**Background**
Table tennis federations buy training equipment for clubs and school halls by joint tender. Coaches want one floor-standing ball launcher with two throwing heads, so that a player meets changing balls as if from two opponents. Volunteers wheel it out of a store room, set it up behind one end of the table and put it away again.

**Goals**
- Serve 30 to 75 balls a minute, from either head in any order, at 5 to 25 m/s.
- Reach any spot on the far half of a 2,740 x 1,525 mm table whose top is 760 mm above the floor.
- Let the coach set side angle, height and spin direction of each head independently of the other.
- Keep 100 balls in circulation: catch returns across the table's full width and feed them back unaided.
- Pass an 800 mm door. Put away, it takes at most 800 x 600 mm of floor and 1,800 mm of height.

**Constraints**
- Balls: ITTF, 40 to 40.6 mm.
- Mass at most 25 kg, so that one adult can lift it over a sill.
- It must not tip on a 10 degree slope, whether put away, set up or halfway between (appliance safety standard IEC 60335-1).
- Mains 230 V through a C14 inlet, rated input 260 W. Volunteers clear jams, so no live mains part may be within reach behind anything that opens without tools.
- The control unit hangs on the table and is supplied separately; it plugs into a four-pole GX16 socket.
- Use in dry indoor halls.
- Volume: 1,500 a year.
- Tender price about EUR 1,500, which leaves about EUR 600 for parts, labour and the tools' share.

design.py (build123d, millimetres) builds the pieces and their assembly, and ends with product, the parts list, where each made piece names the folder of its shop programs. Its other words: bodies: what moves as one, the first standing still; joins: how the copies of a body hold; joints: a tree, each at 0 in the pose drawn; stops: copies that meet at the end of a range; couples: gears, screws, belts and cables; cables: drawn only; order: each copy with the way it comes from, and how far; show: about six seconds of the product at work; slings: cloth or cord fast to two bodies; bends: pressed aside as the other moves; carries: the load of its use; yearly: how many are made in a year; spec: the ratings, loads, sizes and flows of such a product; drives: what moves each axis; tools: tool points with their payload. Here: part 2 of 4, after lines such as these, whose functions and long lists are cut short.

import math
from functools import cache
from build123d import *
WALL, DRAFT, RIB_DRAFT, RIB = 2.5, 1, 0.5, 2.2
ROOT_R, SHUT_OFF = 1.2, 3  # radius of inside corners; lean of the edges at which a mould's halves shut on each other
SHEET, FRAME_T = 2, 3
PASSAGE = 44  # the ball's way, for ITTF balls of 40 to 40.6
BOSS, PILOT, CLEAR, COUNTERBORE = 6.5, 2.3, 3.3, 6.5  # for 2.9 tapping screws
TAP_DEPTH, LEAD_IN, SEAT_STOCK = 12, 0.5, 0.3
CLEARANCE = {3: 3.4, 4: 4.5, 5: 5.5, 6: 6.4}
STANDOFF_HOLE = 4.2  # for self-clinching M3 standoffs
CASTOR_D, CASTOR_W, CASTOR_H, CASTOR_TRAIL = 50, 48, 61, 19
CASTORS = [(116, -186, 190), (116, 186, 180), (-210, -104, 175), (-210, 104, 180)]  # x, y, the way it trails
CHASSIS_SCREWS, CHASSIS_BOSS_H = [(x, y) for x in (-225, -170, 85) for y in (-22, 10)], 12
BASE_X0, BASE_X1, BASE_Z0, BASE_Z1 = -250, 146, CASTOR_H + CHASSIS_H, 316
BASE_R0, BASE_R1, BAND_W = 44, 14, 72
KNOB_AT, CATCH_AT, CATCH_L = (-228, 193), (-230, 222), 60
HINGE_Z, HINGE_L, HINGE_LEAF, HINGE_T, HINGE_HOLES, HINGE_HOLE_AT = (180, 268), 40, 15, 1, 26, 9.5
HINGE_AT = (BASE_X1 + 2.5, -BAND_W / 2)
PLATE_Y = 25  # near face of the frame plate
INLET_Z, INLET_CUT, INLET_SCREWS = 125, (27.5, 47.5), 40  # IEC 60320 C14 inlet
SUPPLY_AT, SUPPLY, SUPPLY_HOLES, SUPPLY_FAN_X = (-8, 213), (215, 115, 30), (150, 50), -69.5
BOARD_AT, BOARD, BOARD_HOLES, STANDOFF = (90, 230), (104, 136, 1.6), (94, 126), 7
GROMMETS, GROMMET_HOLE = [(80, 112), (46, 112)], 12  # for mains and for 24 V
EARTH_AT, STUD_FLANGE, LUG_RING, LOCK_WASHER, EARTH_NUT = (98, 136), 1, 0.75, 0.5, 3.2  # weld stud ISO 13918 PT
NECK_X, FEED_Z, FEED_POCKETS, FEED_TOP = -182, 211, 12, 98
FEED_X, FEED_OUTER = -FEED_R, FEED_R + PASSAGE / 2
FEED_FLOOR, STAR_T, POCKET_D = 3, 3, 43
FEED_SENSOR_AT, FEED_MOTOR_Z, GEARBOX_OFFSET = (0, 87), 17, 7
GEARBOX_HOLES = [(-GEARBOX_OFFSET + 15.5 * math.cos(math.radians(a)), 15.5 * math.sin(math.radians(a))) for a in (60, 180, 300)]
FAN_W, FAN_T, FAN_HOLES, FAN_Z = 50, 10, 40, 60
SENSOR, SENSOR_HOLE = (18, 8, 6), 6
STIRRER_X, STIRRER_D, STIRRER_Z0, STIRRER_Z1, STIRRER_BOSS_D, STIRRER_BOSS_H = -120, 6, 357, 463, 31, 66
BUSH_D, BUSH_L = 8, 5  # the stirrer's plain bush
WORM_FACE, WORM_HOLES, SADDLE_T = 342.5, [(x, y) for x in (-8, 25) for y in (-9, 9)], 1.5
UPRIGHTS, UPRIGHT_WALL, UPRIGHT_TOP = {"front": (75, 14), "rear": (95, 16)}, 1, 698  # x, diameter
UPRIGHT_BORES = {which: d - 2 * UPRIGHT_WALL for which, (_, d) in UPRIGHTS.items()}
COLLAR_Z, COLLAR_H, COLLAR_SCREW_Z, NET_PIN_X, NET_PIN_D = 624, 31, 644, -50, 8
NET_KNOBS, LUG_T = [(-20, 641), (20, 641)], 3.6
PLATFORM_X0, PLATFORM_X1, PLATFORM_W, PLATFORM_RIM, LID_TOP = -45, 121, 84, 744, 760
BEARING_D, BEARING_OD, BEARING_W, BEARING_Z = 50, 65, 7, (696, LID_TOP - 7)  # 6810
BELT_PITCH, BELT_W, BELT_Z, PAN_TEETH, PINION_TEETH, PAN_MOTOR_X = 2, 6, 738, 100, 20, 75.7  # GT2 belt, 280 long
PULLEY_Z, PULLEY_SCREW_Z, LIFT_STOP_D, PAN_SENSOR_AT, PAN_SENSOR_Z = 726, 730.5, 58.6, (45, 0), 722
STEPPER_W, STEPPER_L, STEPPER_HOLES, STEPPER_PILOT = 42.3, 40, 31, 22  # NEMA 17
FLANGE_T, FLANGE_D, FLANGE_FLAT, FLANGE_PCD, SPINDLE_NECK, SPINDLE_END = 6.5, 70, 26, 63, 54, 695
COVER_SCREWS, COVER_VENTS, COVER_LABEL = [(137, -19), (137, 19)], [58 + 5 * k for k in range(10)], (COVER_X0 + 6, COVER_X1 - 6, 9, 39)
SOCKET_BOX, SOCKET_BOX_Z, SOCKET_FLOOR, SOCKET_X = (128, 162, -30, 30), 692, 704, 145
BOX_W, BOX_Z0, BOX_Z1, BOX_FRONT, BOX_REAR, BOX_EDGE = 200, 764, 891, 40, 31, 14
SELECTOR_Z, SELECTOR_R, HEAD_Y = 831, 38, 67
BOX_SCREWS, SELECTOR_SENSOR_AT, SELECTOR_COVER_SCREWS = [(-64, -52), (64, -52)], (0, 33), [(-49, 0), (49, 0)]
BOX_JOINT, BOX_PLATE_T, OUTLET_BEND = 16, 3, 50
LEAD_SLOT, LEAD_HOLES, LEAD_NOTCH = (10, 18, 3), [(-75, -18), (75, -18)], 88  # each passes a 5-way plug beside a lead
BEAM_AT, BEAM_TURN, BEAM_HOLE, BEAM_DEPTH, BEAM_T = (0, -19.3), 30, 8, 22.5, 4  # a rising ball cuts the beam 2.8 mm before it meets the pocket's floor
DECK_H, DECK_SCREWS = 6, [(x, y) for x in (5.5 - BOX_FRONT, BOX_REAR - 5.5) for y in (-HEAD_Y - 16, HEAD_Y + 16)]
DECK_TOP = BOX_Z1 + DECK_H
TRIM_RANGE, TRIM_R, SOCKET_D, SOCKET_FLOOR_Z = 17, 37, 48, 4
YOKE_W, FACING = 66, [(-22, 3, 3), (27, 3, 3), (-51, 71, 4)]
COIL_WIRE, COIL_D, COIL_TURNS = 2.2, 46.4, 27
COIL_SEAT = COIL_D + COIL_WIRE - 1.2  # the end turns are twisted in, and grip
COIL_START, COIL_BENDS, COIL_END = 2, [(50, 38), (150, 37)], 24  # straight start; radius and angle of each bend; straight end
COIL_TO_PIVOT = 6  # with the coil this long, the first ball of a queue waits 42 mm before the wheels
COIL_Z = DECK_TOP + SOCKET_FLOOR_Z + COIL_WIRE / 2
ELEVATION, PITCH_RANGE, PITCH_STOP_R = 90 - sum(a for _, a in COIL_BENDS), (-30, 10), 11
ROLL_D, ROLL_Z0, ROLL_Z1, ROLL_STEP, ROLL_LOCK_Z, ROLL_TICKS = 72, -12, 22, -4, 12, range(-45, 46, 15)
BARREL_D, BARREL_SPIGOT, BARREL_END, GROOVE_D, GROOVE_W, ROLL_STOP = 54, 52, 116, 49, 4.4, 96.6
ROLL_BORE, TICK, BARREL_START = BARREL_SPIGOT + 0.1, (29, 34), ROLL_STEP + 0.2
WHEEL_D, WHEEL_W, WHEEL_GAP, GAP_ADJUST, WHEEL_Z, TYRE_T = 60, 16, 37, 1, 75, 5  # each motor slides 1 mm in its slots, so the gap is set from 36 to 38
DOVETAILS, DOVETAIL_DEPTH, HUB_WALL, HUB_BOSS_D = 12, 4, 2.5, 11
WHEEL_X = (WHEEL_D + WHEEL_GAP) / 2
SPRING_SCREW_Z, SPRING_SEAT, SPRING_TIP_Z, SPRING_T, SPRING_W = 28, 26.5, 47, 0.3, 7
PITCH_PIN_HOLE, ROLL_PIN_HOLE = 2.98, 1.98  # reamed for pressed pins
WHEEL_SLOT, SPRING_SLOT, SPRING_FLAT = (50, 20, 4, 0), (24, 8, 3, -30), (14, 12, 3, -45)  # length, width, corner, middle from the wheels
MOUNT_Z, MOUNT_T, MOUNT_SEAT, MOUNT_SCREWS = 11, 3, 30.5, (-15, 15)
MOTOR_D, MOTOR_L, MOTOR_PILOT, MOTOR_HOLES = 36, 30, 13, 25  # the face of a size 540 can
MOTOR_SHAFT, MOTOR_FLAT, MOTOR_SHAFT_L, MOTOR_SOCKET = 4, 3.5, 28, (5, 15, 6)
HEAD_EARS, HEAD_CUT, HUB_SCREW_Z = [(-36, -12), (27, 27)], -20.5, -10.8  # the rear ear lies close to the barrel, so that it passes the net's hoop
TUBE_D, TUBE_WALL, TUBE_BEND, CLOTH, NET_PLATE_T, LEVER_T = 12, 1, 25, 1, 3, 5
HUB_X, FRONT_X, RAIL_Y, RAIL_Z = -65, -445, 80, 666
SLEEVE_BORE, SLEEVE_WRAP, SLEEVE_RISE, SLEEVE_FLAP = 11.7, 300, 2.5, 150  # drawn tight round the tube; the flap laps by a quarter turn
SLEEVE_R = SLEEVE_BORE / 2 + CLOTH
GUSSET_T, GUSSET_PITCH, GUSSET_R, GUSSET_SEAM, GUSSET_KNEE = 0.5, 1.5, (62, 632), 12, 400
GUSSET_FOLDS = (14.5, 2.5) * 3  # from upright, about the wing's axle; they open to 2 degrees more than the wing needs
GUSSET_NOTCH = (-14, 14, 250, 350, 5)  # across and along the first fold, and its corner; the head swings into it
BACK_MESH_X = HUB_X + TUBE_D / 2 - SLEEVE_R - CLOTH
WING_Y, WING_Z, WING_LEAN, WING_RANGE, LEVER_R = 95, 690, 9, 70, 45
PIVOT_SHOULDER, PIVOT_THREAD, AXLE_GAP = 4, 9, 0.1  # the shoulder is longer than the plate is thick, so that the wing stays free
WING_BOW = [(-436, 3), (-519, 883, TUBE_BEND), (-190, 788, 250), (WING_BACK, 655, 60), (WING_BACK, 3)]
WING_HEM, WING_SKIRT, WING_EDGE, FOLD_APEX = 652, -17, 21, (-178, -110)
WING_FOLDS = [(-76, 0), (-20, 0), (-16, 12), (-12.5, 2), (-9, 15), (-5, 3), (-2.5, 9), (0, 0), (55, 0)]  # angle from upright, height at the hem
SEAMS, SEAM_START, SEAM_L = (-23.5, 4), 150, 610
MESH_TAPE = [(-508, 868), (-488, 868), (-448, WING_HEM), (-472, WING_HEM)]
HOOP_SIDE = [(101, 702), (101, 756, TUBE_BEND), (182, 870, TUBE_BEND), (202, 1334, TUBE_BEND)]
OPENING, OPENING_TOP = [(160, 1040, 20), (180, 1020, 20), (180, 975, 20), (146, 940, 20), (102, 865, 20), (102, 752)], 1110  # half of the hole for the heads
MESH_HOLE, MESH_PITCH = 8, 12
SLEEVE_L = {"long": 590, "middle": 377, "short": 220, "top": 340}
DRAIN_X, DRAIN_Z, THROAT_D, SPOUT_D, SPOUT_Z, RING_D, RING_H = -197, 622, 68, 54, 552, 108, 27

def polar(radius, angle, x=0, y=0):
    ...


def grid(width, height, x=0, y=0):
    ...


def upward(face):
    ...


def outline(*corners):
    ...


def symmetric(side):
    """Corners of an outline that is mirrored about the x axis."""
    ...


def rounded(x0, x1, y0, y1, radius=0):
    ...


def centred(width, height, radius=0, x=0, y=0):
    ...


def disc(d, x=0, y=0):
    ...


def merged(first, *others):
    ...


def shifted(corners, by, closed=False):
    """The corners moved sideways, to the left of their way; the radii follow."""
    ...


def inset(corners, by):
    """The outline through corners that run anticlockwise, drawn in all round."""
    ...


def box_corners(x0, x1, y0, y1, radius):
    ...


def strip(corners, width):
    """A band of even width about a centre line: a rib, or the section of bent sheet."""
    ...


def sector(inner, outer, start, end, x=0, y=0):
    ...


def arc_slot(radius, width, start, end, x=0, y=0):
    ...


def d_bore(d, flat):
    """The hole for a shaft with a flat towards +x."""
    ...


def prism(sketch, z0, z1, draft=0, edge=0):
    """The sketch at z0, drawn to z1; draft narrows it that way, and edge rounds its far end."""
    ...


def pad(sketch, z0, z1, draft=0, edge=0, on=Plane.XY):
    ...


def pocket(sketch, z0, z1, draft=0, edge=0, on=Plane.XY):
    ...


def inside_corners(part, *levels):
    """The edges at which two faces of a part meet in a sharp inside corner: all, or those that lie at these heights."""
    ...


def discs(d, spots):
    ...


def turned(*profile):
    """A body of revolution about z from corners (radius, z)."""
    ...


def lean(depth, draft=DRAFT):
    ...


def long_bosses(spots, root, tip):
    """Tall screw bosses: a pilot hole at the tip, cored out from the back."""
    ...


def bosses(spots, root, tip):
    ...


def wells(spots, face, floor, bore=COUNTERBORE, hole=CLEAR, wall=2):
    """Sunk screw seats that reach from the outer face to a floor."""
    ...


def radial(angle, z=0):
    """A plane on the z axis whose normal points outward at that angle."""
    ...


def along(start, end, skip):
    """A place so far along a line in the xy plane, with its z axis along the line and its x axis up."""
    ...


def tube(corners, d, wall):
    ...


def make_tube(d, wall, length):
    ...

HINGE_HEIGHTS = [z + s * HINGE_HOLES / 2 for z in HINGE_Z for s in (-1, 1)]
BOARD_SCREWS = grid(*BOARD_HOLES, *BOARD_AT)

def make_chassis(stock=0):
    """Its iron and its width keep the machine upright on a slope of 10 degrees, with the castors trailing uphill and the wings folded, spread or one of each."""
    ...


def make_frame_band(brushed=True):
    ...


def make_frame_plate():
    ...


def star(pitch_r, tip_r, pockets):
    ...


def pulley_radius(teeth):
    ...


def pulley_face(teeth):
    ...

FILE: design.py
def make_socket_box():
    corners, rim, floor = box_corners(*SOCKET_BOX, 4), PLATFORM_RIM - SOCKET_BOX_Z, SOCKET_FLOOR - SOCKET_BOX_Z
    with BuildPart() as box:
        pad(outline(*corners), rim, 0, RIB_DRAFT)
        pocket(inset(corners, WALL), rim, floor + WALL, RIB_DRAFT, 1)
        pocket(inset(corners, WALL), 0, floor, RIB_DRAFT, ROOT_R)
        long_bosses(COVER_SCREWS, floor + WALL, LID_TOP - 3 - SOCKET_BOX_Z)
        pocket(disc(16.2, SOCKET_X), floor, floor + WALL)  # GX16 panel socket
    return box.part


# ---------------------------------------------------------------- selector

BOX_LOW, BOX_HIGH = BOX_Z0 - SELECTOR_Z, BOX_Z1 - SELECTOR_Z
CATCH_TIP = 26.5  # up each outlet from the wheel's pocket
CATCHES = [along((s * SELECTOR_R, 0), (s * HEAD_Y, OUTLET_BEND), CATCH_TIP - SPRING_TIP_Z) for s in (-1, 1)]  # a ball spring in each keeps the queue from running back
SELECTOR_MOTOR_SCREWS = [polar(STEPPER_HOLES / math.sqrt(2), a) for a in range(0, 360, 90)]


def box_body(depth, wall=0):
    """One half of the selector box, or with a wall the room inside it."""
    solid = prism(rounded(wall - BOX_W / 2, BOX_W / 2 - wall, BOX_LOW + (wall or -2), BOX_HIGH - (wall or -2)), 0, depth - wall, RIB_DRAFT)
    return solid.fillet(BOX_EDGE - wall, solid.faces().sort_by(Axis.Z)[-1].edges().filter_by(Axis.Y))


def deck_pilots(depth):
    return [disc(PILOT, y, depth - 5.5) for _, y in DECK_SCREWS[:2]]


def box_slide(depth, face):
    """The room of a slide of the mould, which forms the flat top (BOX_HIGH) or bottom (BOX_LOW) of a half."""
    way = math.copysign(1, face)
    with BuildPart() as slide:
        pad(rounded(-BOX_W / 2 - 5, BOX_W / 2 + 5, face, face + 40 * way), 0, depth + 5)
        pad(deck_pilots(depth), -face, way * TAP_DEPTH - face, on=Plane.XZ)
    return slide.part


def box_half(depth):
    floor, side, top = depth - WALL, PASSAGE / 2 + 1.2, BOX_HIGH - 1.5
    foot = BOX_LOW + FLANGE_T + 1.7
    outlet = [(SELECTOR_R, -28), (SELECTOR_R, 0), (HEAD_Y, OUTLET_BEND), (HEAD_Y, top)]  # the middle of the ball's way; the walls stand PASSAGE apart about it
    outer = [corner[:2] for corner in shifted(outlet, -side)]
    wall = [(33, foot, 15), (*outer[0], 25), (*outer[1], 5), (*outer[2], 20), outer[3]]
    peel = [(14.8, 5.8), (45.1, top)]
    with BuildPart() as half:
        add(box_body(depth))
        add(box_body(depth, WALL), mode=Mode.SUBTRACT)
        pocket([rounded(-BOX_W, BOX_W, BOX_HIGH, BOX_HIGH + 5), rounded(-BOX_W, BOX_W, BOX_LOW - 5, BOX_LOW)], 0, depth)
        pad(strip([*[(-c[0], *c[1:]) for c in wall[::-1]], *wall], 2.4), floor, 0, RIB_DRAFT)  # outer wall of the ball's way
        pad([strip([(s * x, y) for x, y in peel], 2.4) for s in (-1, 1)], floor, STAR_T + 1, RIB_DRAFT)  # peels the ball off the wheel
        guide = [(SELECTOR_R, -SELECTOR_R, SELECTOR_R - 5), (*outlet[1], 15), (*outlet[2], 15), outlet[3]]
        pad([strip([*[(-c[0], *c[1:]) for c in guide[::-1]], *guide], RIB), strip([(0, foot), (0, -SELECTOR_R)], RIB)], floor, PASSAGE / 2, RIB_DRAFT)
        fillet(inside_corners(half.part), ROOT_R)
        for face, way in ((BOX_HIGH, -1), (BOX_LOW, 1)):  # bosses for the screws of deck and plate
            pad([centred(BOSS, TAP_DEPTH, 0, y, face + way * (1.5 + TAP_DEPTH / 2)) for _, y in DECK_SCREWS[:2]], floor, depth - 9, RIB_DRAFT)
            pocket(deck_pilots(depth), -face, -face - way * TAP_DEPTH, on=Plane.XZ)
        bosses([polar(BEAM_HOLE, BEAM_TURN, *BEAM_AT)], floor, BEAM_DEPTH)
        pocket(discs(PASSAGE, [(-HEAD_Y, 0), (HEAD_Y, 0)]), -BOX_HIGH, 5 - BOX_HIGH, on=Plane.XZ)
        pocket(disc(PASSAGE + 0.4), 1.2 - foot, -foot - 8, on=Plane.XZ)
        flange = upward((disc(FLANGE_D + 1) & centred(2 * FLANGE_D, 2 * FLANGE_FLAT + 1)).faces()[0])
        pocket([flange, *[centred(*LEAD_SLOT, s * LEAD_NOTCH) for s in (-1, 1)]], -BOX_LOW, -BOX_LOW - 3, on=Plane.XZ)
    return half.part


def make_box_rear():
    with BuildPart() as half:
        add(box_half(BOX_REAR))
        bosses(BOX_SCREWS, BOX_REAR - WALL, BOX_JOINT)
    return half.part


def make_box_front():
    floor = BOX_FRONT - WALL
    with BuildPart() as half:
        add(box_half(BOX_FRONT))
        for catch in CATCHES:
            lying, heel = catch * Plane((0, 0, 0), x_dir=(0, 0, 1), z_dir=(1, 0, 0)).location, SPRING_SCREW_Z - 4.15
            pocket(rounded(heel - 1, SPRING_TIP_Z + 7, -4, 4), PASSAGE / 2, floor, RIB_DRAFT, on=lying)  # gap in the guide rib
            pad(rounded(heel - RIB, heel + 0.1, -4.5, 4.5), floor, PASSAGE / 2, RIB_DRAFT, on=lying)  # keeps the spring from turning
            pad(merged(disc(BOSS, SPRING_SCREW_Z), rounded(heel - 1, SPRING_SCREW_Z, -RIB / 2, RIB / 2)), floor, SPRING_SEAT + SPRING_T, RIB_DRAFT, on=lying)
            pocket(disc(PILOT, SPRING_SCREW_Z), SPRING_SEAT, floor, on=lying)
        wells(BOX_SCREWS, BOX_FRONT, -BOX_JOINT, bore=6.2, wall=1.8)
        pad(discs(9.8, BOX_SCREWS), -BOX_JOINT, -BOX_JOINT - 3, RIB_DRAFT)  # sockets, which locate the rear half by its bosses
        pocket(discs(BOSS + 0.4, BOX_SCREWS), -BOX_JOINT - 3, -BOX_JOINT, RIB_DRAFT)
        long_bosses([(SELECTOR_SENSOR_AT[0] + SENSOR_HOLE, SELECTOR_SENSOR_AT[1])], floor, 16)
        pad(discs(BOSS, SELECTOR_COVER_SCREWS), floor, floor - 7, RIB_DRAFT)
        pocket(discs(PILOT, SELECTOR_COVER_SCREWS), BOX_FRONT, floor - 7)
        pocket([disc(STEPPER_PILOT + 0.2), *discs(CLEARANCE[3], SELECTOR_MOTOR_SCREWS), *[centred(*LEAD_SLOT, *spot) for spot in LEAD_HOLES], centred(14, 8, 2, -14, 32)], BOX_FRONT, floor)
    return half.part


def make_separating_wheel():
    with BuildPart() as wheel:
        pad(star(SELECTOR_R, SELECTOR_R + 5, 4), -STAR_T / 2, STAR_T / 2)
        pad(disc(10.5), STAR_T / 2, BOX_FRONT - 9, RIB_DRAFT)
        pad([strip([polar(3, a), polar(11, a)], RIB) for a in range(0, 360, 90)], STAR_T / 2, 14, RIB_DRAFT)
        pocket(disc(5.3), BOX_FRONT - 9, BOX_FRONT - 16, DRAFT)
        pocket(d_bore(4.91, 4.41), BOX_FRONT - 16, BOX_FRONT - 24)  # 5 mm D shaft
        pocket(disc(5.5), -STAR_T / 2, BOX_FRONT - 26.5, RIB_DRAFT)
    return wheel.part


def selector_cover_body(wall=0):
    with BuildPart() as body:
        pad(disc(116 - 2 * wall), 0, 9 - wall, 3, 4 - wall)
        pad(disc(74 - 2 * wall), 4, STEPPER_L + 6 - wall, 2, 8 - wall)
        fillet(inside_corners(body.part), ROOT_R + wall)
    return body.part


def make_selector_cover():
    with BuildPart() as cover:
        add(selector_cover_body())
        add(selector_cover_body(2.2), mode=Mode.SUBTRACT)
        wells(SELECTOR_COVER_SCREWS, 9, 0)
        pocket([centred(26, 2.5, 1, 0, 6 * k) for k in range(-3, 4)], STEPPER_L + 6, STEPPER_L + 3)
        pocket(disc(9), 50, 60, on=Plane.XZ)  # way out for the leads
    return cover.part


def make_deck():
    under, rear, side = DECK_H - 3, BOX_REAR + 3, BOX_W / 2 + 3
    corners = symmetric([(TRIM_R + 10, HEAD_Y + 9, 7), (rear, HEAD_Y + 20, 6), (rear, side, 13), (-BOX_FRONT - 3, side, 13)])
    outlets, locks = [(0, -HEAD_Y), (0, HEAD_Y)], [(TRIM_R, -HEAD_Y), (TRIM_R, HEAD_Y)]
    with BuildPart() as deck:
        pad(outline(*corners), 0, DECK_H, 2)
        pocket(inset(corners, 4), 0, under)
        pad(discs(SOCKET_D + 5.5, outlets), under, 0)
        pad(discs(11.5, locks), under, 0)
        wells(DECK_SCREWS, DECK_H, 0, bore=6.2, wall=1.8)
        pocket(discs(SOCKET_D + 0.3, outlets) + discs(6, locks), 0, DECK_H)
    return deck.part


# ---------------------------------------------------------------- yokes and heads


def coil_line(along):
    """Place (x, z) and lean of the coil's centre line, so far along it."""
    x, z, angle, along = 0, COIL_Z + min(along, COIL_START), 0, max(along - COIL_START, 0)
    for radius, sweep in COIL_BENDS:
        step = min(along / radius, math.radians(sweep))
        x, z = x + radius * (math.cos(angle + step) - math.cos(angle)), z + radius * (math.sin(angle + step) - math.sin(angle))
        angle, along = angle + step, along - step * radius
    return x - along * math.sin(angle), z + along * math.cos(angle), angle


COIL_ARC = COIL_START + sum(radius * math.radians(sweep) for radius, sweep in COIL_BENDS)
PIVOT_X, PIVOT_Z, _ = coil_line(COIL_ARC + COIL_END + COIL_TO_PIVOT)
YOKE_LINE = [(-YOKE_W / 2 - SHEET / 2, 120), (-YOKE_W / 2 - SHEET / 2, SHEET / 2, 1.5 * SHEET), (YOKE_W / 2 + SHEET / 2, SHEET / 2, 1.5 * SHEET), (YOKE_W / 2 + SHEET / 2, 120)]
SPRING_LINE = [(SPRING_SCREW_Z - 4, SPRING_SEAT + SPRING_T / 2), (35, SPRING_SEAT + SPRING_T / 2, 2.15), (SPRING_TIP_Z, 16.5, 2.15), (51, 18.5)]


def coil_points():
    """Where the wire crosses the plane of the bend: outside, inside, outside and so on. The first and last turns are closed."""
    last, length, points = 2 * COIL_TURNS, COIL_ARC + COIL_END, []
    for k in range(last + 1):
        ends = 0.6 * COIL_WIRE
        along = k * ends if k <= 2 else length - (last - k) * ends if k >= last - 2 else 2 * ends + (length - 4 * ends) * (k - 2) / (last - 4)
        x, z, angle = coil_line(along)
        side = (-1) ** k * COIL_D / 2
        points.append(Vector(x + side * math.cos(angle), 0, z + side * math.sin(angle) - DECK_TOP))
    return points


def make_coil():
    points = coil_points()
    with BuildPart() as coil:
        with BuildLine() as wire:
            for k, (start, end) in enumerate(zip(points, points[1:])):
                ThreePointArc(start, (start + end) / 2 + Vector(0, (-1) ** k * (end - start).length / 2, 0), end)
        with BuildSketch(Plane(points[0], z_dir=(0, 1, 0))):
            Circle(COIL_WIRE / 2)
        sweep(path=wire.wire())
    return coil.part


def make_coil_socket():
    bore, seat, top = PASSAGE / 2, COIL_SEAT / 2, SOCKET_FLOOR_Z + 3
    with BuildPart() as socket:
        add(turned((bore + 0.1, 0.3 - DECK_H), (SOCKET_D / 2 - 0.4, 0.3 - DECK_H), (SOCKET_D / 2 - 0.1, 1 - DECK_H), (SOCKET_D / 2, 0), (SOCKET_D / 2, SHEET), (seat + 2.2, SHEET),
                   (seat + 2, top), (seat, top), (seat, SOCKET_FLOOR_Z), (bore, SOCKET_FLOOR_Z)))
    return socket.part


def make_yoke():
    pivot, edge = (PIVOT_X, PIVOT_Z - DECK_TOP), 2 * SHEET
    arm = outline((-34, 0), (29, 0), (29, edge + 4), (-50, 80, 20), (pivot[0] + 2, pivot[1] + 19, 17), (pivot[0] - 26, pivot[1] + 10, 17), (pivot[0] - 14, pivot[1] - 17, 15), (-68, 58, 30), (-34, edge + 4))
    tail = outline((25, -22), (TRIM_R + 7, -17, 7), (TRIM_R + 7, 17, 7), (25, 22))
    stop = arc_slot(PITCH_STOP_R, 3.2, 180 - ELEVATION - PITCH_RANGE[1], 180 - ELEVATION - PITCH_RANGE[0], *pivot)
    with BuildPart() as yoke:
        pad(strip(YOKE_LINE, SHEET), -150, 50, on=Plane.YZ)
        add(Plane.XZ * prism(arm, -YOKE_W, YOKE_W), mode=Mode.INTERSECT)
        pad(tail, 0, SHEET)
        pocket([disc(SOCKET_D + 0.2), arc_slot(TRIM_R, 5.3, -TRIM_RANGE, TRIM_RANGE)], 0, SHEET)
        pocket([disc(6.2, *pivot), stop], -YOKE_W, YOKE_W, on=Plane.XZ)
    return yoke.part


def make_facing():
    with BuildPart() as facing:
        pad(outline(*[(x, z + 1, r) for x, z, r in FACING]), 0, 2)
    return facing.part


def make_roll_collar():
    outer, seat, bore = ROLL_D / 2, COIL_SEAT / 2, ROLL_BORE / 2
    with BuildPart() as collar:
        add(turned((seat + 0.5, ROLL_Z0), (outer - 1, ROLL_Z0), (outer, ROLL_Z0 + 1), (outer, ROLL_Z1 - 1), (outer - 1, ROLL_Z1), (bore + 0.3, ROLL_Z1), (bore, ROLL_Z1 - 0.3),
                   (bore, ROLL_STEP), (seat, ROLL_STEP), (seat, ROLL_Z0 + 0.5)))
        pocket([rounded(-outer, outer, s * YOKE_W / 2, s * ROLL_D) for s in (-1, 1)], ROLL_Z0, ROLL_Z1)
        pocket(disc(6), -ROLL_D, ROLL_D, on=radial(90))
        pocket(disc(PITCH_PIN_HOLE), 0, outer, on=radial(-90, PITCH_STOP_R))
        pocket(disc(4), 0, ROLL_D, on=radial(0, ROLL_LOCK_Z))
        pocket([Rot(0, 0, a) * rounded(*TICK, -0.5, 0.5, 0.5) for a in ROLL_TICKS], ROLL_Z1, ROLL_Z1 - 0.3)  # spin scale
    return collar.part


def make_barrel():
    bore, outer, spigot, start = PASSAGE / 2, BARREL_D / 2, BARREL_SPIGOT / 2, BARREL_START
    groove = [(r, ROLL_LOCK_Z + s * GROOVE_W / 2) for r, s in ((spigot, -1), (GROOVE_D / 2, -1), (GROOVE_D / 2, 1), (spigot, 1))]
    with BuildPart() as barrel:
        add(turned((bore, start), (spigot - 0.5, start), (spigot, start + 0.5), *groove, (spigot, ROLL_Z1), (outer, ROLL_Z1), (outer, BARREL_END - 1), (outer - 1, BARREL_END), (bore, BARREL_END)))
        pocket(centred(*WHEEL_SLOT), -BARREL_D, BARREL_D, on=radial(0, WHEEL_Z))
        pocket(centred(*SPRING_SLOT), 0, BARREL_D, on=radial(0, WHEEL_Z))
        pocket(centred(*SPRING_FLAT), SPRING_SEAT, BARREL_D, on=radial(0, WHEEL_Z))
        pocket(disc(3), 0, BARREL_D, on=radial(0, SPRING_SCREW_Z))
        pocket([disc(3, z) for z in MOUNT_SCREWS], -BARREL_D, BARREL_D, on=radial(90, WHEEL_Z))
        for s in (-1, 1):
            pocket(disc(ROLL_PIN_HOLE), 0, BARREL_D, on=radial(s * ROLL_STOP, ROLL_LOCK_Z))
    return barrel.part


def make_ball_spring():  # stands 1.5 mm in the way of a ball, which takes 0.7 N to pass it
    with BuildPart() as spring:
        pad(strip(SPRING_LINE, SPRING_T), -SPRING_W / 2, SPRING_W / 2, on=Plane.ZX)
        pocket(disc(CLEARANCE[3]), 0, BARREL_D, on=radial(0, SPRING_SCREW_Z))
    return spring.part


def guard_face(d):
    """A disc about the wheel, cut flat on the barrel's side."""
    return upward((disc(d) & rounded(-d, d, HEAD_CUT, d)).faces()[0])


def saddle_body():
    return prism(rounded(-22, 22, -WHEEL_X - 9, HEAD_CUT + 3, 2), MOUNT_Z, MOUNT_SEAT + 1, SHUT_OFF)


def make_motor_mount(drilled=True):  # leads the motor's heat into the barrel
    along = Plane((0, -WHEEL_X, 0), x_dir=(0, 1, 0), z_dir=(1, 0, 0))
    screws, gate_pad = [(x, -WHEEL_X) for x in MOUNT_SCREWS], centred(12, 10, 0, 0, WHEEL_D / 2)
    slots = [centred(d, d + GAP_ADJUST, d / 2 - 0.05, x) for d, x in ((MOTOR_PILOT + 0.1, 0), (3.2, -MOTOR_HOLES / 2), (3.2, MOTOR_HOLES / 2))]
    with BuildPart() as mount:
        add(saddle_body())
        add(along * prism(disc(BARREL_D + 6), -30, 30), mode=Mode.INTERSECT)
        pad(merged(guard_face(WHEEL_D + 8), rounded(-21, 21, -26, 0), gate_pad, *discs(9, HEAD_EARS)), MOUNT_Z, MOUNT_Z + MOUNT_T, 3)
        pad(discs(9, screws), MOUNT_SEAT - 3.5, MOUNT_SEAT, 3)
        pocket(disc(BARREL_D), -30, 30, on=along)
        pocket(slots, MOUNT_Z, MOUNT_Z + MOUNT_T, -6)
        if drilled:
            pocket(discs(CLEARANCE[3], screws + HEAD_EARS), 0, MOUNT_SEAT)
    return mount.part


def guard_body():
    d, end = WHEEL_D + 8, -MOUNT_Z - 18
    return prism(disc(d), 0, end, DRAFT) & prism(rounded(-d, d, HEAD_CUT, d), 0, end, SHUT_OFF)


def make_wheel_guard():
    with BuildPart() as guard:
        add(guard_body())
        pocket(disc(WHEEL_D + 4), 0, -MOUNT_Z - 16, DRAFT, 1.5)
        pad([merged(disc(BOSS, *ear), strip([ear, (0.86 * ear[0], 0.86 * ear[1])], RIB)) for ear in HEAD_EARS], 0, -10, RIB_DRAFT)
        pocket(discs(PILOT, HEAD_EARS), 0, -10, RIB_DRAFT)
    return guard.part


HUB_R = WHEEL_D / 2 - TYRE_T
HUB_END = MOUNT_Z + MOUNT_T - MOTOR_SHAFT_L


def make_wheel_hub(reamed=True, tapped=True):
    """The tyre is keyed into dovetails round the rim, and a web across them keeps it from sliding off."""
    root, half, web, boss = HUB_R - DOVETAIL_DEPTH, WHEEL_W / 2, HUB_WALL / 2, HUB_BOSS_D / 2
    tooth = ((root, -5, 0.8), (HUB_R, -10, 0.8), (HUB_R, 10, 0.8), (root, 5, 0.8))
    rim = outline(*[(*polar(r, k * 360 / DOVETAILS + a), corner) for k in range(DOVETAILS) for r, a, corner in tooth])
    with BuildPart() as hub:
        for s in (-1, 1):
            pad(rim, 0, s * half, 2)
            pad(disc(2 * HUB_R + 1), 0, s * web, 2)
            add(turned((boss - 0.4, s * half), (boss, s * web, 1), (root - 3.2, s * web, 1), (root - 2.7, s * half)), mode=Mode.SUBTRACT)
        pad(disc(HUB_BOSS_D - 0.8), -half, HUB_END, 2)
        if reamed:
            pocket(disc(MOTOR_SHAFT + 0.01), HUB_END, half)
        else:
            add(turned((0, HUB_END), (1.85, HUB_END), (1.25, 0), (1.85, half), (0, half)), mode=Mode.SUBTRACT)
        if tapped:
            pocket(disc(3), -HUB_BOSS_D, HUB_BOSS_D, on=radial(0, HUB_SCREW_Z))  # a set screw on the shaft's flat, and a second for balance
    return hub.part


def make_tyre():  # 45 Shore A, moulded on primer with the hub on a pin in its reamed bore; each wheel is then balanced, which is not drawn
    half, inner = WHEEL_W / 2, HUB_R - DOVETAIL_DEPTH - 1.5
    with BuildPart() as tyre:
        add(turned((inner, half), (inner, -half), (WHEEL_D / 2 - 0.3, -half), (WHEEL_D / 2, 0), (WHEEL_D / 2 - 0.3, half)))
        add(make_wheel_hub(tapped=False), mode=Mode.SUBTRACT)
    return tyre.part


# ---------------------------------------------------------------- net

HOOP = [*[(-c[0], *c[1:]) for c in HOOP_SIDE], *HOOP_SIDE[::-1]]
NET_PIN_R = 14
NET_PIN_Z = COLLAR_Z + COLLAR_H + NET_PIN_R
NET_PIN = [(HUB_X - NET_PLATE_T - 4, NET_PIN_Z), (NET_PIN_X, NET_PIN_Z, NET_PIN_R), (NET_PIN_X, COLLAR_Z + 1)]
WING_HOLES = [*discs(8.3, [(-WING_Y, WING_Z), (WING_Y, WING_Z)]), *discs(TUBE_D + 0.2, [(-RAIL_Y, RAIL_Z), (RAIL_Y, RAIL_Z)])]
AXLE_L, AXLE_WALL, RAIL_L = 22, 3.5, HUB_X - FRONT_X + NET_PLATE_T
AXLE_X = (FRONT_X + AXLE_GAP, HUB_X - NET_PLATE_T - AXLE_GAP - AXLE_L)  # two stubs a wing, so that the balls roll off the cloth between them


def make_hub_plate():
    side = [(28, COLLAR_Z - 2, 8), (92, 652, 12), (110, 684, 12), (110, 746, 6)]
    with BuildPart() as plate:
        pad(outline(*side, *[(-y, z, r) for y, z, r in side[::-1]]), 0, NET_PLATE_T)
        slots = [arc_slot(LEVER_R, 5.3, 0, WING_RANGE, -WING_Y, WING_Z), arc_slot(LEVER_R, 5.3, 180 - WING_RANGE, 180, WING_Y, WING_Z)]
        pocket([*WING_HOLES, *slots, disc(NET_PIN_D + 0.2, 0, NET_PIN_Z), *discs(CLEARANCE[5], NET_KNOBS), centred(70, 40, 10, 0, 710)], 0, NET_PLATE_T)
    return plate.part


def make_front_plate():
    with BuildPart() as plate:
        pad(outline((-90, RAIL_Z - 11, 8), (90, RAIL_Z - 11, 8), (108, WING_Z + 10, 8), (-108, WING_Z + 10, 8)), 0, NET_PLATE_T)
        pocket(WING_HOLES, 0, NET_PLATE_T)
    return plate.part


def make_rail():
    return make_tube(TUBE_D, TUBE_WALL, RAIL_L)


def make_net_pin():
    with BuildPart() as pin:
        add(tube(NET_PIN, NET_PIN_D, 0))
    return pin.part


def make_back_hoop():
    with BuildPart() as hoop:
        add(tube(HOOP, TUBE_D, TUBE_WALL))
    return hoop.part


def make_wing_bow():
    with BuildPart() as bow:
        add(tube(WING_BOW, TUBE_D, TUBE_WALL))
        pocket(disc(TUBE_D), FRONT_X, HUB_X, on=Plane.YZ)  # coped to the axles
    return bow.part


def make_wing_axle():
    with BuildPart() as axle:
        add(make_tube(TUBE_D, AXLE_WALL, AXLE_L))
        pocket(disc(6), 0, AXLE_L)
    return axle.part


def make_wing_lever():
    with BuildPart() as lever:
        pad(rounded(-11.5, LEVER_R + 10, -11.5, 11.5, 11), 0, LEVER_T)
        pocket([disc(TUBE_D + 0.2), disc(5, LEVER_R)], 0, LEVER_T)
    return lever.part


def make_sleeve(which):
    """Sewn flat to its panel along the +x side, then wrapped round the tube and shut by hook-and-loop tape under the flap; the tape is not drawn"""
    inner = SLEEVE_BORE / 2
    section = merged(sector(inner, SLEEVE_R, 90 - SLEEVE_WRAP, 90), rounded(-SLEEVE_RISE, 0, inner, SLEEVE_R), sector(inner, SLEEVE_R, 90, 90 + SLEEVE_FLAP, -SLEEVE_RISE))
    with BuildPart() as sleeve:
        pad(section, 0, SLEEVE_L[which])
    return sleeve.part


def bow_front(v):
    """x of the bow's front leg, so far up the wing."""
    (x0, v0), (x1, v1, _) = WING_BOW[:2]
    return x0 + (x1 - x0) * (v - v0) / (v1 - v0)


WING_CLOTH = [(FRONT_X + 5, WING_SKIRT), (WING_BOW[-1][0] + 5, WING_SKIRT), (WING_BOW[-1][0] + 5, WING_HEM), (bow_front(WING_HEM) - WING_EDGE, WING_HEM), (bow_front(90) - 20, 90), (FRONT_X + 5, 22)]


def fold_points(v):
    """(x, height) of each fold, so far up the wing. The folds run together at the drain."""
    reach = v - FOLD_APEX[1]
    return [(FOLD_APEX[0] + lean(reach, angle), height * reach / (WING_HEM - FOLD_APEX[1])) for angle, height in WING_FOLDS]


def make_wing_cloth(way):
    """way 1: the near wing's, -1: the far wing's, its mirror image."""
    sections = []
    for v in (WING_SKIRT - 1, WING_HEM + 1):
        under = [(x, v, way * h) for x, h in fold_points(v)]
        sections.append(Wire.make_polygon(under + [(x, v, h + way * CLOTH) for x, v, h in under[::-1]]))
    with BuildPart() as cloth:
        add(Solid.make_loft(sections, ruled=True))
        add(prism(outline(*WING_CLOTH), -30, 30), mode=Mode.INTERSECT)
    return cloth.part


def make_seam_tape():
    with BuildPart() as tape:
        pad(rounded(-7, 7, SEAM_START, SEAM_START + SEAM_L), 0, CLOTH)
    return tape.part


def make_mesh_tape():
    with BuildPart() as tape:
        pad(outline(*MESH_TAPE), 0, CLOTH)
    return tape.part


def mesh_face(corners, hem):
    """The outline, with the mesh's openings inside a plain hem."""
    face, field, half, step = outline(*corners), inset(corners, hem), MESH_HOLE / math.sqrt(2), MESH_PITCH / math.sqrt(2)
    box, rim = field.bounding_box(), field.outer_wire().positions([k / 400 for k in range(401)])
    inside = lambda x, y: sum((a.Y > y) != (b.Y > y) and x < a.X + (y - a.Y) * (b.X - a.X) / (b.Y - a.Y) for a, b in zip(rim, rim[1:])) % 2
    spots = [(i * step, j * step) for i in range(int(box.min.X / step), int(box.max.X / step) + 1) for j in range(int(box.min.Y / step), int(box.max.Y / step) + 1) if (i + j) % 2]
    return Face(face.outer_wire(), [Wire.make_polygon([polar(half, a, *spot) for a in (0, 90, 180, 270)]) for spot in spots if inside(*spot)])


def make_wing_mesh():
    (x0, v0, _), curve, (x1, _, _) = WING_BOW[1:4]
    hem = bow_front(WING_HEM) - WING_EDGE - 0.5
    corners = [(hem - 8, WING_HEM), (x1 + 5, WING_HEM), (curve[0] + 3, curve[1] + 4, curve[2]), (x0 - 8, v0 + 6, 30)]
    flap = outline((hem, WING_HEM + 1), (hem - 8, WING_HEM + 1), (hem - 24, 605, 20), (bow_front(545) - WING_EDGE - 0.5, 545))  # the side net's tail
    with BuildPart() as mesh:
        pad([upward(mesh_face(corners, 13)), flap], 0, CLOTH)
    return mesh.part


def make_back_mesh():
    (y0, z0, _), (y1, z1, _) = HOOP_SIDE[2:]
    edge = y0 + 5 + (y1 - y0) * (OPENING_TOP - z0) / (z1 - z0)
    head = [(-edge, OPENING_TOP), (edge, OPENING_TOP), (y1 + 5, z1 + 5, TUBE_BEND + 5), (-y1 - 5, z1 + 5, TUBE_BEND + 5)]
    leg = [(OPENING[0][0], OPENING_TOP), *OPENING, (OPENING[-1][0] + 6, OPENING[-1][1]), (y0 + 5, z0 - 3, 25), (edge, OPENING_TOP)]
    legs = [outline(*[(s * y, *rest) for y, *rest in leg]) for s in (-1, 1)]
    with BuildPart() as mesh:
        pad([upward(mesh_face(head, 16)), *legs], 0, CLOTH)
    return mesh.part

def gusset_layers(way):
    """The gusset's pleats about the wing's axle, from the back mesh to the wing, as their corners; and each fold's two ends. way 1 opens towards +x, and -1 towards -x."""
    inner, outer = GUSSET_R
    hoop = math.degrees(math.atan2(HOOP_SIDE[-1][0] - WING_Y, HOOP_SIDE[-1][1] - WING_Z))
    angles = [hoop, *GUSSET_FOLDS, WING_LEAN]
    spread = [sum(abs(b - a) for a, b in zip(angles[:k], angles[1:k + 1])) for k in range(len(angles))]
    reach = [outer * math.cos(math.radians(spread[-1] / 2)) / math.cos(math.radians(a - spread[-1] / 2)) for a in spread]  # opened, its top edge is straight
    spot = lambda r, angle, aside=0: polar(way * aside, -way * angle, *polar(r, 90 - way * angle))
    folds = [[spot(inner, a), spot(r, a)] for a, r in zip(angles[1:-1], reach[1:-1])]
    back = [spot(inner, angles[1], -GUSSET_SEAM), spot(GUSSET_KNEE, angles[1], -GUSSET_SEAM), spot(outer, hoop, -GUSSET_SEAM / 2)]
    edges = [back, *folds, [spot(r, WING_LEAN, GUSSET_SEAM / 2) for r in GUSSET_R]]
    return [[*a, *b[::-1]] for a, b in zip(edges, edges[1:])], folds


def gusset_notch(way):
    return Rot(0, 0, -way * GUSSET_FOLDS[0]) * rounded(*GUSSET_NOTCH)


def make_gusset(way):
    """The back wall between back mesh and wing, folded like a fan. way 1: the near one, -1: the far one, its mirror image."""
    layers, folds = gusset_layers(way)
    with BuildPart() as gusset:
        for k, corners in enumerate(layers):
            pad(outline(*corners), k * GUSSET_PITCH, k * GUSSET_PITCH + GUSSET_T)
        for k, (start, end) in enumerate(folds):
            run = Vector(*end) - Vector(*start)
            across = Plane((*start, k * GUSSET_PITCH + (GUSSET_PITCH + GUSSET_T) / 2), x_dir=run.cross(Vector(0, 0, way * (-1) ** k)), z_dir=run)
            pad(sector((GUSSET_PITCH - GUSSET_T) / 2, (GUSSET_PITCH + GUSSET_T) / 2, -90, 90), 0, run.length, on=across)
        pocket(gusset_notch(way), 0, GUSSET_PITCH + GUSSET_T)
    return gusset.part


def funnel_body(wall=0, beyond=0):
    """The cloth funnel and its spout about the drain, or with a wall the room inside it."""
    half = RAIL_Y - SLEEVE_R
    rim = box_corners(FRONT_X + 3 - DRAIN_X, HUB_X - 12 - DRAIN_X, -half, half, 20)
    ring = lambda d: box_corners(-d / 2, d / 2, -d / 2, d / 2, d / 2 - 0.5)
    rows = [(SPOUT_Z - beyond, ring(SPOUT_D)), (DRAIN_Z - 3, ring(THROAT_D)), (DRAIN_Z + wall, ring(THROAT_D)), (RAIL_Z - 5 + wall, rim), (RAIL_Z + 4 + beyond, rim)]
    return Solid.make_loft([Pos(0, 0, z) * inset(corners, wall).outer_wire() for z, corners in rows], ruled=True)


def make_funnel():
    with BuildPart() as funnel:
        add(funnel_body())
        add(funnel_body(CLOTH, 1), mode=Mode.SUBTRACT)
    return funnel.part


def make_drain_ring():
    with BuildPart() as ring:
        pad(disc(RING_D), -RING_H, 0, DRAFT, 2)
        pocket(disc(RING_D - 2 * WALL), -RING_H, -WALL, DRAFT)
        pocket([disc(THROAT_D + 0.5), *[sector(40, 47, a + 8, a + 37) for a in range(0, 360, 45)]], 0, -WALL)
    return ring.part


# ---------------------------------------------------------------- boards and bought parts


def make_main_board():
    with BuildPart() as board:
        pad(centred(*BOARD[:2], 3), 0, BOARD[2])
        pocket(discs(3.2, grid(*BOARD_HOLES)), 0, BOARD[2])
    return board.part


@cache
def make_screw(d, length, tapping=False):
    head, height = {2.9: (5.5, 2.4), 3: (5.6, 2.4), 4: (8, 3.1), 5: (9.5, 3.7), 6: (10.5, 3.3)}[d]
    tip = (0.1 * d, 0.8 * d) if tapping else (0.39 * d, 0.12 * d)
    with BuildPart() as screw:
        add(turned((0, -length), (tip[0], -length), (d / 2, tip[1] - length), (d / 2, 0), (head / 2, 0), (head / 2, 0.45 * height), (0.3 * head, height), (0, height)))
        pocket([centred(d, 0.22 * d), centred(0.22 * d, d)], height, 0.4 * height)
    return screw.part


@cache
def make_countersunk_screw(length):
    with BuildPart() as screw:
        add(turned((0, -length), (1.5, -length), (1.5, -1.86), (3.36, 0), (0, 0)))
    return screw.part


@cache
def make_pin(d, length):
    with BuildPart() as pin:
        pad(disc(d), 0, length)
        chamfer(pin.edges().filter_by(GeomType.CIRCLE), 0.1 * d)
    return pin.part


def make_shoulder_screw():
    tip = -PIVOT_SHOULDER - PIVOT_THREAD
    with BuildPart() as screw:
        add(turned((0, tip), (3, tip), (3, -PIVOT_SHOULDER), (4, -PIVOT_SHOULDER), (4, 0), (6.5, 0), (6.5, 2.5), (5.5, 3.5), (0, 3.5)))
        pocket(outline(*[polar(2.3, a) for a in range(0, 360, 60)]), 3.5, 1)
    return screw.part


def make_set_screw(d, length):
    with BuildPart() as screw:
        add(turned((0, -length), (0.38 * d, -length), (d / 2, 0.12 * d - length), (d / 2, 0), (0, 0)))
        pocket(outline(*[polar(0.29 * d, a) for a in range(0, 360, 60)]), 0, -0.5 * d)
    return screw.part


def make_ring(outer, bore, z0, z1):
    with BuildPart() as ring:
        pad(disc(outer), z0, z1)
        pocket(disc(bore), z0, z1)
    return ring.part


def make_bearing_ring(outer, bore):
    with BuildPart() as ring:
        add(make_ring(outer, bore, 0, BEARING_W))
        chamfer(ring.edges().filter_by(GeomType.CIRCLE), 0.3)
    return ring.part


def make_nut(d, locking=False):
    flats, height = {3: (5.5, 2.4), 4: (7, 3.2), 5: (8, 4.7)}[d]
    with BuildPart() as nut:
        pad(outline(*[polar(flats / math.sqrt(3), a) for a in range(0, 360, 60)]), 0, height)
        if locking:
            pad(disc(flats - 0.3), height, height + 1.6, edge=0.4)
        pocket(disc(d), 0, 2 * d)
    return nut.part


def make_thumb_screw(d, length):
    with BuildPart() as screw:
        add(turned((0, -length), (0.4 * d, -length), (d / 2, 0.1 * d - length), (d / 2, 0), (d, 0), (d, 1.5 * d), (2 * d, 1.5 * d), (2 * d, 2.3 * d), (0, 2.3 * d)))
        pocket([disc(0.3 * d, *polar(2 * d, a)) for a in range(10, 360, 20)], 1.5 * d, 2.3 * d)
    return screw.part


def make_star_knob(across, d, length, neck=8, height=16):
    with BuildPart() as knob:
        pad(disc(across), neck, height, edge=2)
        pocket([disc(0.26 * across, *polar(0.54 * across, a)) for a in range(30, 360, 60)], 0, across)
        pad(disc(2 * d + 2), 0, neck)
        pad(disc(d), 0, -length)
    return knob.part


def make_castor_stem():
    with BuildPart() as stem:
        pad(disc(10), 0, 15)
        pad(outline(*[polar(9.2, a) for a in range(0, 360, 60)]), 0, -3)
        pad(disc(8), -3, -25)
    return stem.part


CASTOR_AXLE = (CASTOR_TRAIL, CASTOR_D / 2 - CASTOR_H)


def make_castor_hood():
    with BuildPart() as hood:
        pad(sector(3.1, CASTOR_D / 2 + 3, 35, 215, *CASTOR_AXLE), 0.5 - CASTOR_W / 2, CASTOR_W / 2 - 0.5, on=Plane.XZ)
        pad(disc(18), -3, -28)
        pad(rounded(CASTOR_TRAIL + 14, CASTOR_TRAIL + 33, -7, 7, 3), -17, -13.5)  # brake lever
        pad(disc(30, *CASTOR_AXLE), -7.5, 7.5, on=Plane.XZ)
        for s in (-1, 1):
            pocket(disc(CASTOR_D + 2, *CASTOR_AXLE), s * 7.5, s * CASTOR_W, on=Plane.XZ)
        pocket(disc(6.2, *CASTOR_AXLE), -8, 8, on=Plane.XZ)
        pocket(disc(8.1), -3, -25.2)
    return hood.part


def make_castor_wheels():
    with BuildPart() as wheels:
        pad(disc(6, *CASTOR_AXLE), -8, 8, on=Plane.XZ)
        for s in (-1, 1):
            pad(disc(CASTOR_D, *CASTOR_AXLE), s * 7.7, s * CASTOR_W / 2, edge=2.5, on=Plane.XZ)
            pocket(disc(38, *CASTOR_AXLE), s * CASTOR_W / 2, s * (CASTOR_W / 2 - 1), on=Plane.XZ)
    return wheels.part


def make_hinge_leaf(knuckles):
    """The knuckle lies on the z axis; the leaf points along +y, with its back at x = -2.5."""
    back = BASE_X1 - HINGE_AT[0]
    with BuildPart() as leaf:
        pad(rounded(back, back + HINGE_T, 2.6, HINGE_LEAF), -HINGE_L / 2, HINGE_L / 2)
        for z0, z1 in knuckles:
            pad([disc(4.8), rounded(back, back + HINGE_T, 0, 3)], z0, z1)
        if len(knuckles) > 1:
            pad(disc(2.4), -HINGE_L / 2, HINGE_L / 2)
        else:
            pocket(disc(2.5), -HINGE_L, HINGE_L)
        pocket([disc(CLEARANCE[3], HINGE_HOLE_AT, s * HINGE_HOLES / 2) for s in (-1, 1)], back, back + HINGE_T, on=Plane.YZ)
    return leaf.part


def make_supply():
    length, width, height = SUPPLY
    with BuildPart() as supply:
        pad(rounded(-length / 2, length / 2 - 17, -width / 2, width / 2), 0, height)
        pad(centred(length, width), 0, 1.5)
        pad(centred(15, 87, 0, length / 2 - 9.5, -11.75), 0, 17)
        pad([centred(15, 1.5, 0, length / 2 - 9.5, 9.5 * k - 54.5) for k in range(10)], 17, 25)  # between its nine terminals
        pocket([centred(110, 3, 0, 26, 9 * k) for k in range(-5, 6)] + [disc(60, SUPPLY_FAN_X)], height, height - 1)
        pocket(discs(4, grid(*SUPPLY_HOLES)), 0, 4)
    return supply.part


def make_inlet():
    with BuildPart() as inlet:
        pad(centred(31, 51.5, 2), 0, 3)
        pad(centred(50, 12, 5.5), 0, 3)
        pad(centred(INLET_CUT[0] - 0.4, INLET_CUT[1] - 0.4, 2.3), 0, -24)
        pocket(outline((-12.3, -21.8), (12.3, -21.8), (12.3, -10.2), (7.3, -5.2), (-7.3, -5.2), (-12.3, -10.2)), 3, -13.5)
        pad([centred(2, 4, 0, x, y) for x, y in ((-7, -15.5), (7, -15.5), (0, -11.5))], -13.5, 1)
        pad([centred(0.8, 4.8, 0, x, y) for x, y in ((-7, 14), (7, 14), (0, -11.5))], -24, -32)
        pad(centred(17.6, 12.6, 1, 0, 14), 3, 4)  # rocker
        with Locations((-INLET_SCREWS / 2, 0, 3), (INLET_SCREWS / 2, 0, 3)):
            CounterSinkHole(1.7, 3.36, counter_sink_angle=90)
    return inlet.part


def make_cable_bush(hole):
    outer = hole / 2
    with BuildPart() as bush:
        add(turned((outer - 0.7, -1.2), (outer + 1.5, -1.2), (outer + 1.5, 0), (outer, 0), (outer, FRAME_T), (outer - 0.2, FRAME_T), (outer - 0.3, 8), (outer - 0.7, 8)))
    return bush.part


def make_tube_plug():
    rib, core = TUBE_D / 2 - TUBE_WALL + 0.04, TUBE_D / 2 - TUBE_WALL - 1
    ribs = [corner for z in (2, 4.5, 7) for corner in ((core, z), (rib, z), (rib, z + 0.8), (core, z + 1.3))]
    with BuildPart() as plug:
        add(turned((0, -2.5), (TUBE_D / 2 - 0.1, -2.5, 1), (TUBE_D / 2 - 0.1, 0), (core, 0), *ribs, (core, 9), (core - 1.2, 9), (core - 1.2, 0), (0, 0)))
    return plug.part


def make_earth_stud():
    with BuildPart() as stud:
        pad(disc(5.5), 0, STUD_FLANGE)
        pad(disc(4), STUD_FLANGE, 12)
    return stud.part


def make_earth_lug():
    with BuildPart() as lug:
        pad([disc(8), rounded(0, 6.8, -1.4, 1.4)], 0, LUG_RING)
        pad(disc(3.3, 0, 1.65), 6.2, 11, on=Plane.YZ)
        pocket(disc(1.8, 0, 1.7), 6.2, 11, on=Plane.YZ)
        pocket(disc(4.3), 0, LUG_RING)
    return lug.part


def make_stirrer_bush():
    bore, outer = STIRRER_D / 2 + 0.03, BUSH_D / 2
    with BuildPart() as bush:
        add(turned((bore, -BUSH_L), (outer - 0.3, -BUSH_L), (outer, 0.5 - BUSH_L), (outer, 0), (outer + 2, 0), (outer + 2, 1), (bore + 0.3, 1), (bore, 0.7)))
    return bush.part


def make_catch_post():
    with BuildPart() as post:
        pad(disc(10), 0, CATCH_L)
        pocket(disc(4), 0, 12)
    return post.part


def make_fan():
    with BuildPart() as fan:
        pad(centred(FAN_W, FAN_W, 4), 0, FAN_T)
        pocket([disc(FAN_W - 2.6), *discs(3.5, grid(FAN_HOLES, FAN_HOLES))], 0, FAN_T)
        pad(disc(24), 0, FAN_T - 1)
        pad([strip([polar(10, a), polar(24.3, a)], 2.5) for a in (0, 120, 240)], 0, 2)
        pad([strip([polar(10, a), polar(22.5, a + 25)], 1.2) for a in range(0, 360, 52)], 3, FAN_T - 1)
    return fan.part


def make_sensor():
    with BuildPart() as sensor:
        pad(centred(*SENSOR[:2], 1, 1), 0, SENSOR[2])
        pocket(disc(CLEAR, SENSOR_HOLE), 0, SENSOR[2])
        pocket([disc(2.6, -3.5), disc(2.6, 0)], SENSOR[2], SENSOR[2] - 1)
        pocket(centred(6.4, 2.6, 0, 0, 1.8), 1 - SENSOR[0] / 2, 5 - SENSOR[0] / 2, on=Plane.YZ)  # socket
    return sensor.part


def make_beam_sensor():
    """The emitter or the receiver, with its lens on the z axis."""
    with BuildPart() as sensor:
        pad(rounded(-3, BEAM_HOLE + 8, -4, 4, 2), 0, BEAM_T)
        pocket(disc(CLEAR, BEAM_HOLE), 0, BEAM_T)
        pocket(disc(1.5), BEAM_T, BEAM_T - 1)
        pocket(centred(5.4, 2.6, 0, 0, BEAM_T / 2), BEAM_HOLE + 8, BEAM_HOLE + 4, on=Plane.YZ)  # socket
    return sensor.part


def make_shaft(d, z0, z1, flat=0, flat_length=0):
    with BuildPart() as shaft:
        pad(disc(d), z0, z1)
        if flat:
            pocket(rounded(flat - d / 2, d, -d, d), z1, z1 - flat_length)
    return shaft.part


def make_gear_motor():
    with BuildPart() as motor:
        pad(disc(37, -GEARBOX_OFFSET), 0, -26.5)
        pad(disc(34.5, -GEARBOX_OFFSET), -26.5, -57.3, edge=1.5)
        pad([centred(0.5, 3, 0, -GEARBOX_OFFSET + s * 12) for s in (-1, 1)], -57.3, -61)
        pad(disc(12), 0, 6)
        pocket(disc(6.05), 6, -6)
        pocket(discs(3, [(x, -y) for x, y in GEARBOX_HOLES]), 0, -4)
    return motor.part


def make_worm_motor():
    with BuildPart() as motor:
        pad(rounded(-14.5, 31.5, -16, 16, 3), 0, -25)
        pad(disc(24.4, 0, -12.5), 31.5, 62.5, edge=1, on=Plane.YZ)
        pad([centred(0.5, 2.8, 0, s * 8, -12.5) for s in (-1, 1)], 62.5, 70, on=Plane.YZ)
        pad(disc(10), 0, 0.8)
        pocket(disc(6.05), 0.8, -12)
        pocket(discs(3, WORM_HOLES), 0, -5)
    return motor.part


def make_stepper():
    half, nick = STEPPER_W / 2, STEPPER_W / 2 - 4.5
    with BuildPart() as motor:
        pad(outline(*symmetric([(half, nick), (nick, half), (-nick, half), (-half, nick)])), 0, -STEPPER_L)
        pad(disc(STEPPER_PILOT), 0, 2)
        pad(centred(5, 12, 0, half + 2.5), 8 - STEPPER_L, 1 - STEPPER_L)  # plug
        pocket(disc(5.05), 2, -10)
        pocket(discs(3, grid(STEPPER_HOLES, STEPPER_HOLES)), 0, -4.5)
    return motor.part


def make_wheel_motor():
    out, wide, high = MOTOR_SOCKET
    with BuildPart() as motor:
        pad(disc(MOTOR_D), 0, -MOTOR_L, edge=2)
        pad(disc(MOTOR_PILOT), 0, MOUNT_T)
        pad(rounded(-MOTOR_D / 2 - out, -MOTOR_D / 4, -wide / 2, wide / 2), 2 - MOTOR_L, 2 + high - MOTOR_L)  # latching socket
        pocket(centred(wide - 2, high - 2, 0, 0, 2 + high / 2 - MOTOR_L), -MOTOR_D / 2 - out, -MOTOR_D / 2, on=Plane.YZ)
        pocket([disc(4, *polar(10, a)) for a in range(0, 360, 72)], -MOTOR_L, 2 - MOTOR_L)  # vents
        pocket(disc(MOTOR_SHAFT + 0.04), MOUNT_T, -10)
        pocket(discs(3, [(-MOTOR_HOLES / 2, 0), (MOTOR_HOLES / 2, 0)]), 0, -4)
    return motor.part


def make_pinion():
    with BuildPart() as pinion:
        pad(disc(16), 0, 7.5)
        pad(pulley_face(PINION_TEETH), 7.5, 14.5)
        pad(disc(16), 14.5, 15.5)
        pocket(disc(5), 0, 15.5)
        pocket(disc(3), 0, 8, on=radial(0, 3.5))
    return pinion.part


def belt_face(more):
    big, small = pulley_radius(PAN_TEETH) + more, pulley_radius(PINION_TEETH) + more
    angle = math.degrees(math.acos((big - small) / PAN_MOTOR_X))
    runs = outline(polar(big, -angle), polar(small, -angle, PAN_MOTOR_X), polar(small, angle, PAN_MOTOR_X), polar(big, angle))
    return merged(runs, disc(2 * big), disc(2 * small, PAN_MOTOR_X))


def make_belt():
    with BuildPart() as belt:
        pad(belt_face(0.8), 0, BELT_W)
        pocket(belt_face(0), 0, BELT_W)
    return belt.part


def make_control_socket():
    with BuildPart() as socket:
        add(turned((0, -7.5), (8, -7.5), (8, -2.5), (9.5, -2.5), (9.5, 0), (8, 0), (8, 11.5), (6.6, 11.5), (6.6, 1), (0, 1)))
        pad([disc(1.5, *polar(3.8, a)) for a in range(45, 360, 90)], -12, 9.5)
    return socket.part


def make_socket_nut():
    with BuildPart() as nut:
        pad(outline(*[polar(10.4, a) for a in range(0, 360, 60)]), 0, 2)
        pocket(disc(16), 0, 2)
    return nut.part


# ---------------------------------------------------------------- places

FLIP, UPRIGHT, ACROSS = Rot(180, 0, 0), Plane.XZ.location, Plane.YZ.location
DOOR, FAR = Pos(0, -BAND_W / 2, 0) * UPRIGHT, Pos(0, BAND_W / 2, 0) * UPRIGHT
PLATE, REAR = Pos(0, PLATE_Y, 0) * UPRIGHT, Pos(BASE_X1, 0, 0) * ACROSS
FEEDER = Pos(FEED_X, 0, FEED_Z) * UPRIGHT
FEED_ROTOR = FEEDER * Rot(0, 0, -90)
MAIN_BOARD = PLATE * Pos(*BOARD_AT, STANDOFF)
PAN_MOTOR = Pos(PAN_MOTOR_X, 0, LID_TOP) * FLIP
BOX_BACK = Pos(0, 0, SELECTOR_Z) * ACROSS
BOX_FACE = Rot(0, 0, 180) * BOX_BACK
CASTOR_PLACES = [Pos(x, y, CASTOR_H) * Rot(0, 0, angle) for x, y, angle in CASTORS]
SIDES = (-1, 1)  # near, far
YOKES = [Pos(0, s * HEAD_Y, DECK_TOP) for s in SIDES]
HEADS = [Pos(PIVOT_X, s * HEAD_Y, PIVOT_Z) * Rot(0, ELEVATION - 90, 0) for s in SIDES]
WHEELS = [head * Rot(0, 0, turn) * Plane((WHEEL_X, 0, WHEEL_Z), x_dir=(0, 0, 1), z_dir=(0, 1, 0)).location for head in HEADS for turn in (0, 180)]
MOTORS = [wheel * Pos(0, 0, MOUNT_Z + MOUNT_T) * FLIP for wheel in WHEELS]
WINGS = [Pos(0, s * WING_Y, WING_Z) * Rot(90 - s * WING_LEAN, 0, 0) for s in SIDES]
BACK_HOOP = Pos(HUB_X + TUBE_D / 2, 0, 0) * ACROSS
GUSSETS = [Pos(BACK_MESH_X, s * WING_Y, WING_Z) * Rot(0, 0, 180) * ACROSS for s in SIDES]
BEAM = [half * Pos(*BEAM_AT, BEAM_DEPTH) * Rot(0, 0, BEAM_TURN) * FLIP for half in (BOX_BACK, BOX_FACE)]  # emitter, receiver
# On the stud's flange: lock washer, the inlet's earth lug, nut; then the supply's earth lug, lock washer, nut
EARTH_LAYERS = (STUD_FLANGE, LOCK_WASHER, LUG_RING, EARTH_NUT, LUG_RING, LOCK_WASHER)
EARTH = [PLATE * Pos(*EARTH_AT, sum(EARTH_LAYERS[:k])) for k in range(len(EARTH_LAYERS) + 1)]
EARTH_LUGS = [EARTH[2] * Rot(0, 0, -90), EARTH[4] * Rot(0, 0, 180)]


def outward(angle, z, radius):
    return radial(angle, z).location * Pos(0, 0, radius)


def at(place, x=0, y=0, z=0):
    return [round(v, 3) for v in (place * Pos(x, y, z)).position]


def axis(place, way=(0, 0, 1)):
    return [round(v, 5) for v in (place * Pos(*way)).position - place.position]


if __name__ == "__main__":
    def copies(piece, places):
        return [piece.moved(place) for place in places]

    def screws(d, length, places):
        return copies(make_screw(d, length, tapping=d == 2.9), places)

    def spread(place, spots, z, turn=Pos()):
        return [place * Pos(*spot, z) * turn for spot in spots]

    floor, half = Pos(), PASSAGE / 2
    hinges = [Pos(*HINGE_AT, z) for z in HINGE_Z]
    door_bolts = [(HINGE_AT[1] - HINGE_HOLE_AT, z) for z in HINGE_HEIGHTS]
    sensors = [FEEDER * Pos(*FEED_SENSOR_AT, -13), Pos(*PAN_SENSOR_AT, PAN_SENSOR_Z), BOX_FACE * Pos(*SELECTOR_SENSOR_AT, 16) * FLIP]
    seams = [Pos(), Rot(0, 0, 180)]  # turn a sleeve's seam towards its panel
    rail_sleeves = [Pos(FRONT_X, s * RAIL_Y, RAIL_Z) * ACROSS * seam for s, seam in zip(SIDES, seams)]
    assembly = Compound(children=[
        Pos(0, 0, CASTOR_H) * make_chassis(),  # Chassis-1
        *copies(make_castor_stem(), CASTOR_PLACES),  # Castor stem
        *copies(make_castor_hood(), CASTOR_PLACES),  # Castor hood
        *copies(make_castor_wheels(), CASTOR_PLACES),  # Castor wheels
        make_frame_band(),  # Frame band-1
        make_frame_plate(),  # Frame plate-1
        *screws(5, 12, spread(floor, CHASSIS_SCREWS, BASE_Z0 + FRAME_T)),  # Chassis screw
        *copies(make_ring(STANDOFF_HOLE, 3, 0, STANDOFF + FRAME_T), spread(PLATE, BOARD_SCREWS, -FRAME_T)),  # Standoff
        *copies(make_cable_bush(GROMMET_HOLE), spread(PLATE, GROMMETS, 0, FLIP)),  # Plate cable bush
        EARTH[0] * make_earth_stud(),  # Earth stud-1
        *copies(make_ring(8, 4.3, 0, LOCK_WASHER), [EARTH[1], EARTH[5]]),  # Earth lock washer
        *copies(make_earth_lug(), EARTH_LUGS),  # Earth lug
        *copies(make_nut(4), [EARTH[3], EARTH[6]]),  # Earth nut
        Pos(UPRIGHTS["front"][0], 0, BASE_Z1 - FRAME_T) * make_cable_bush(UPRIGHT_BORES["front"]),  # Front cable bush-1
        Pos(UPRIGHTS["rear"][0], 0, BASE_Z1 - FRAME_T) * make_cable_bush(UPRIGHT_BORES["rear"]),  # Rear cable bush-1
        PLATE * Pos(*CATCH_AT) * make_catch_post(),  # Catch post-1
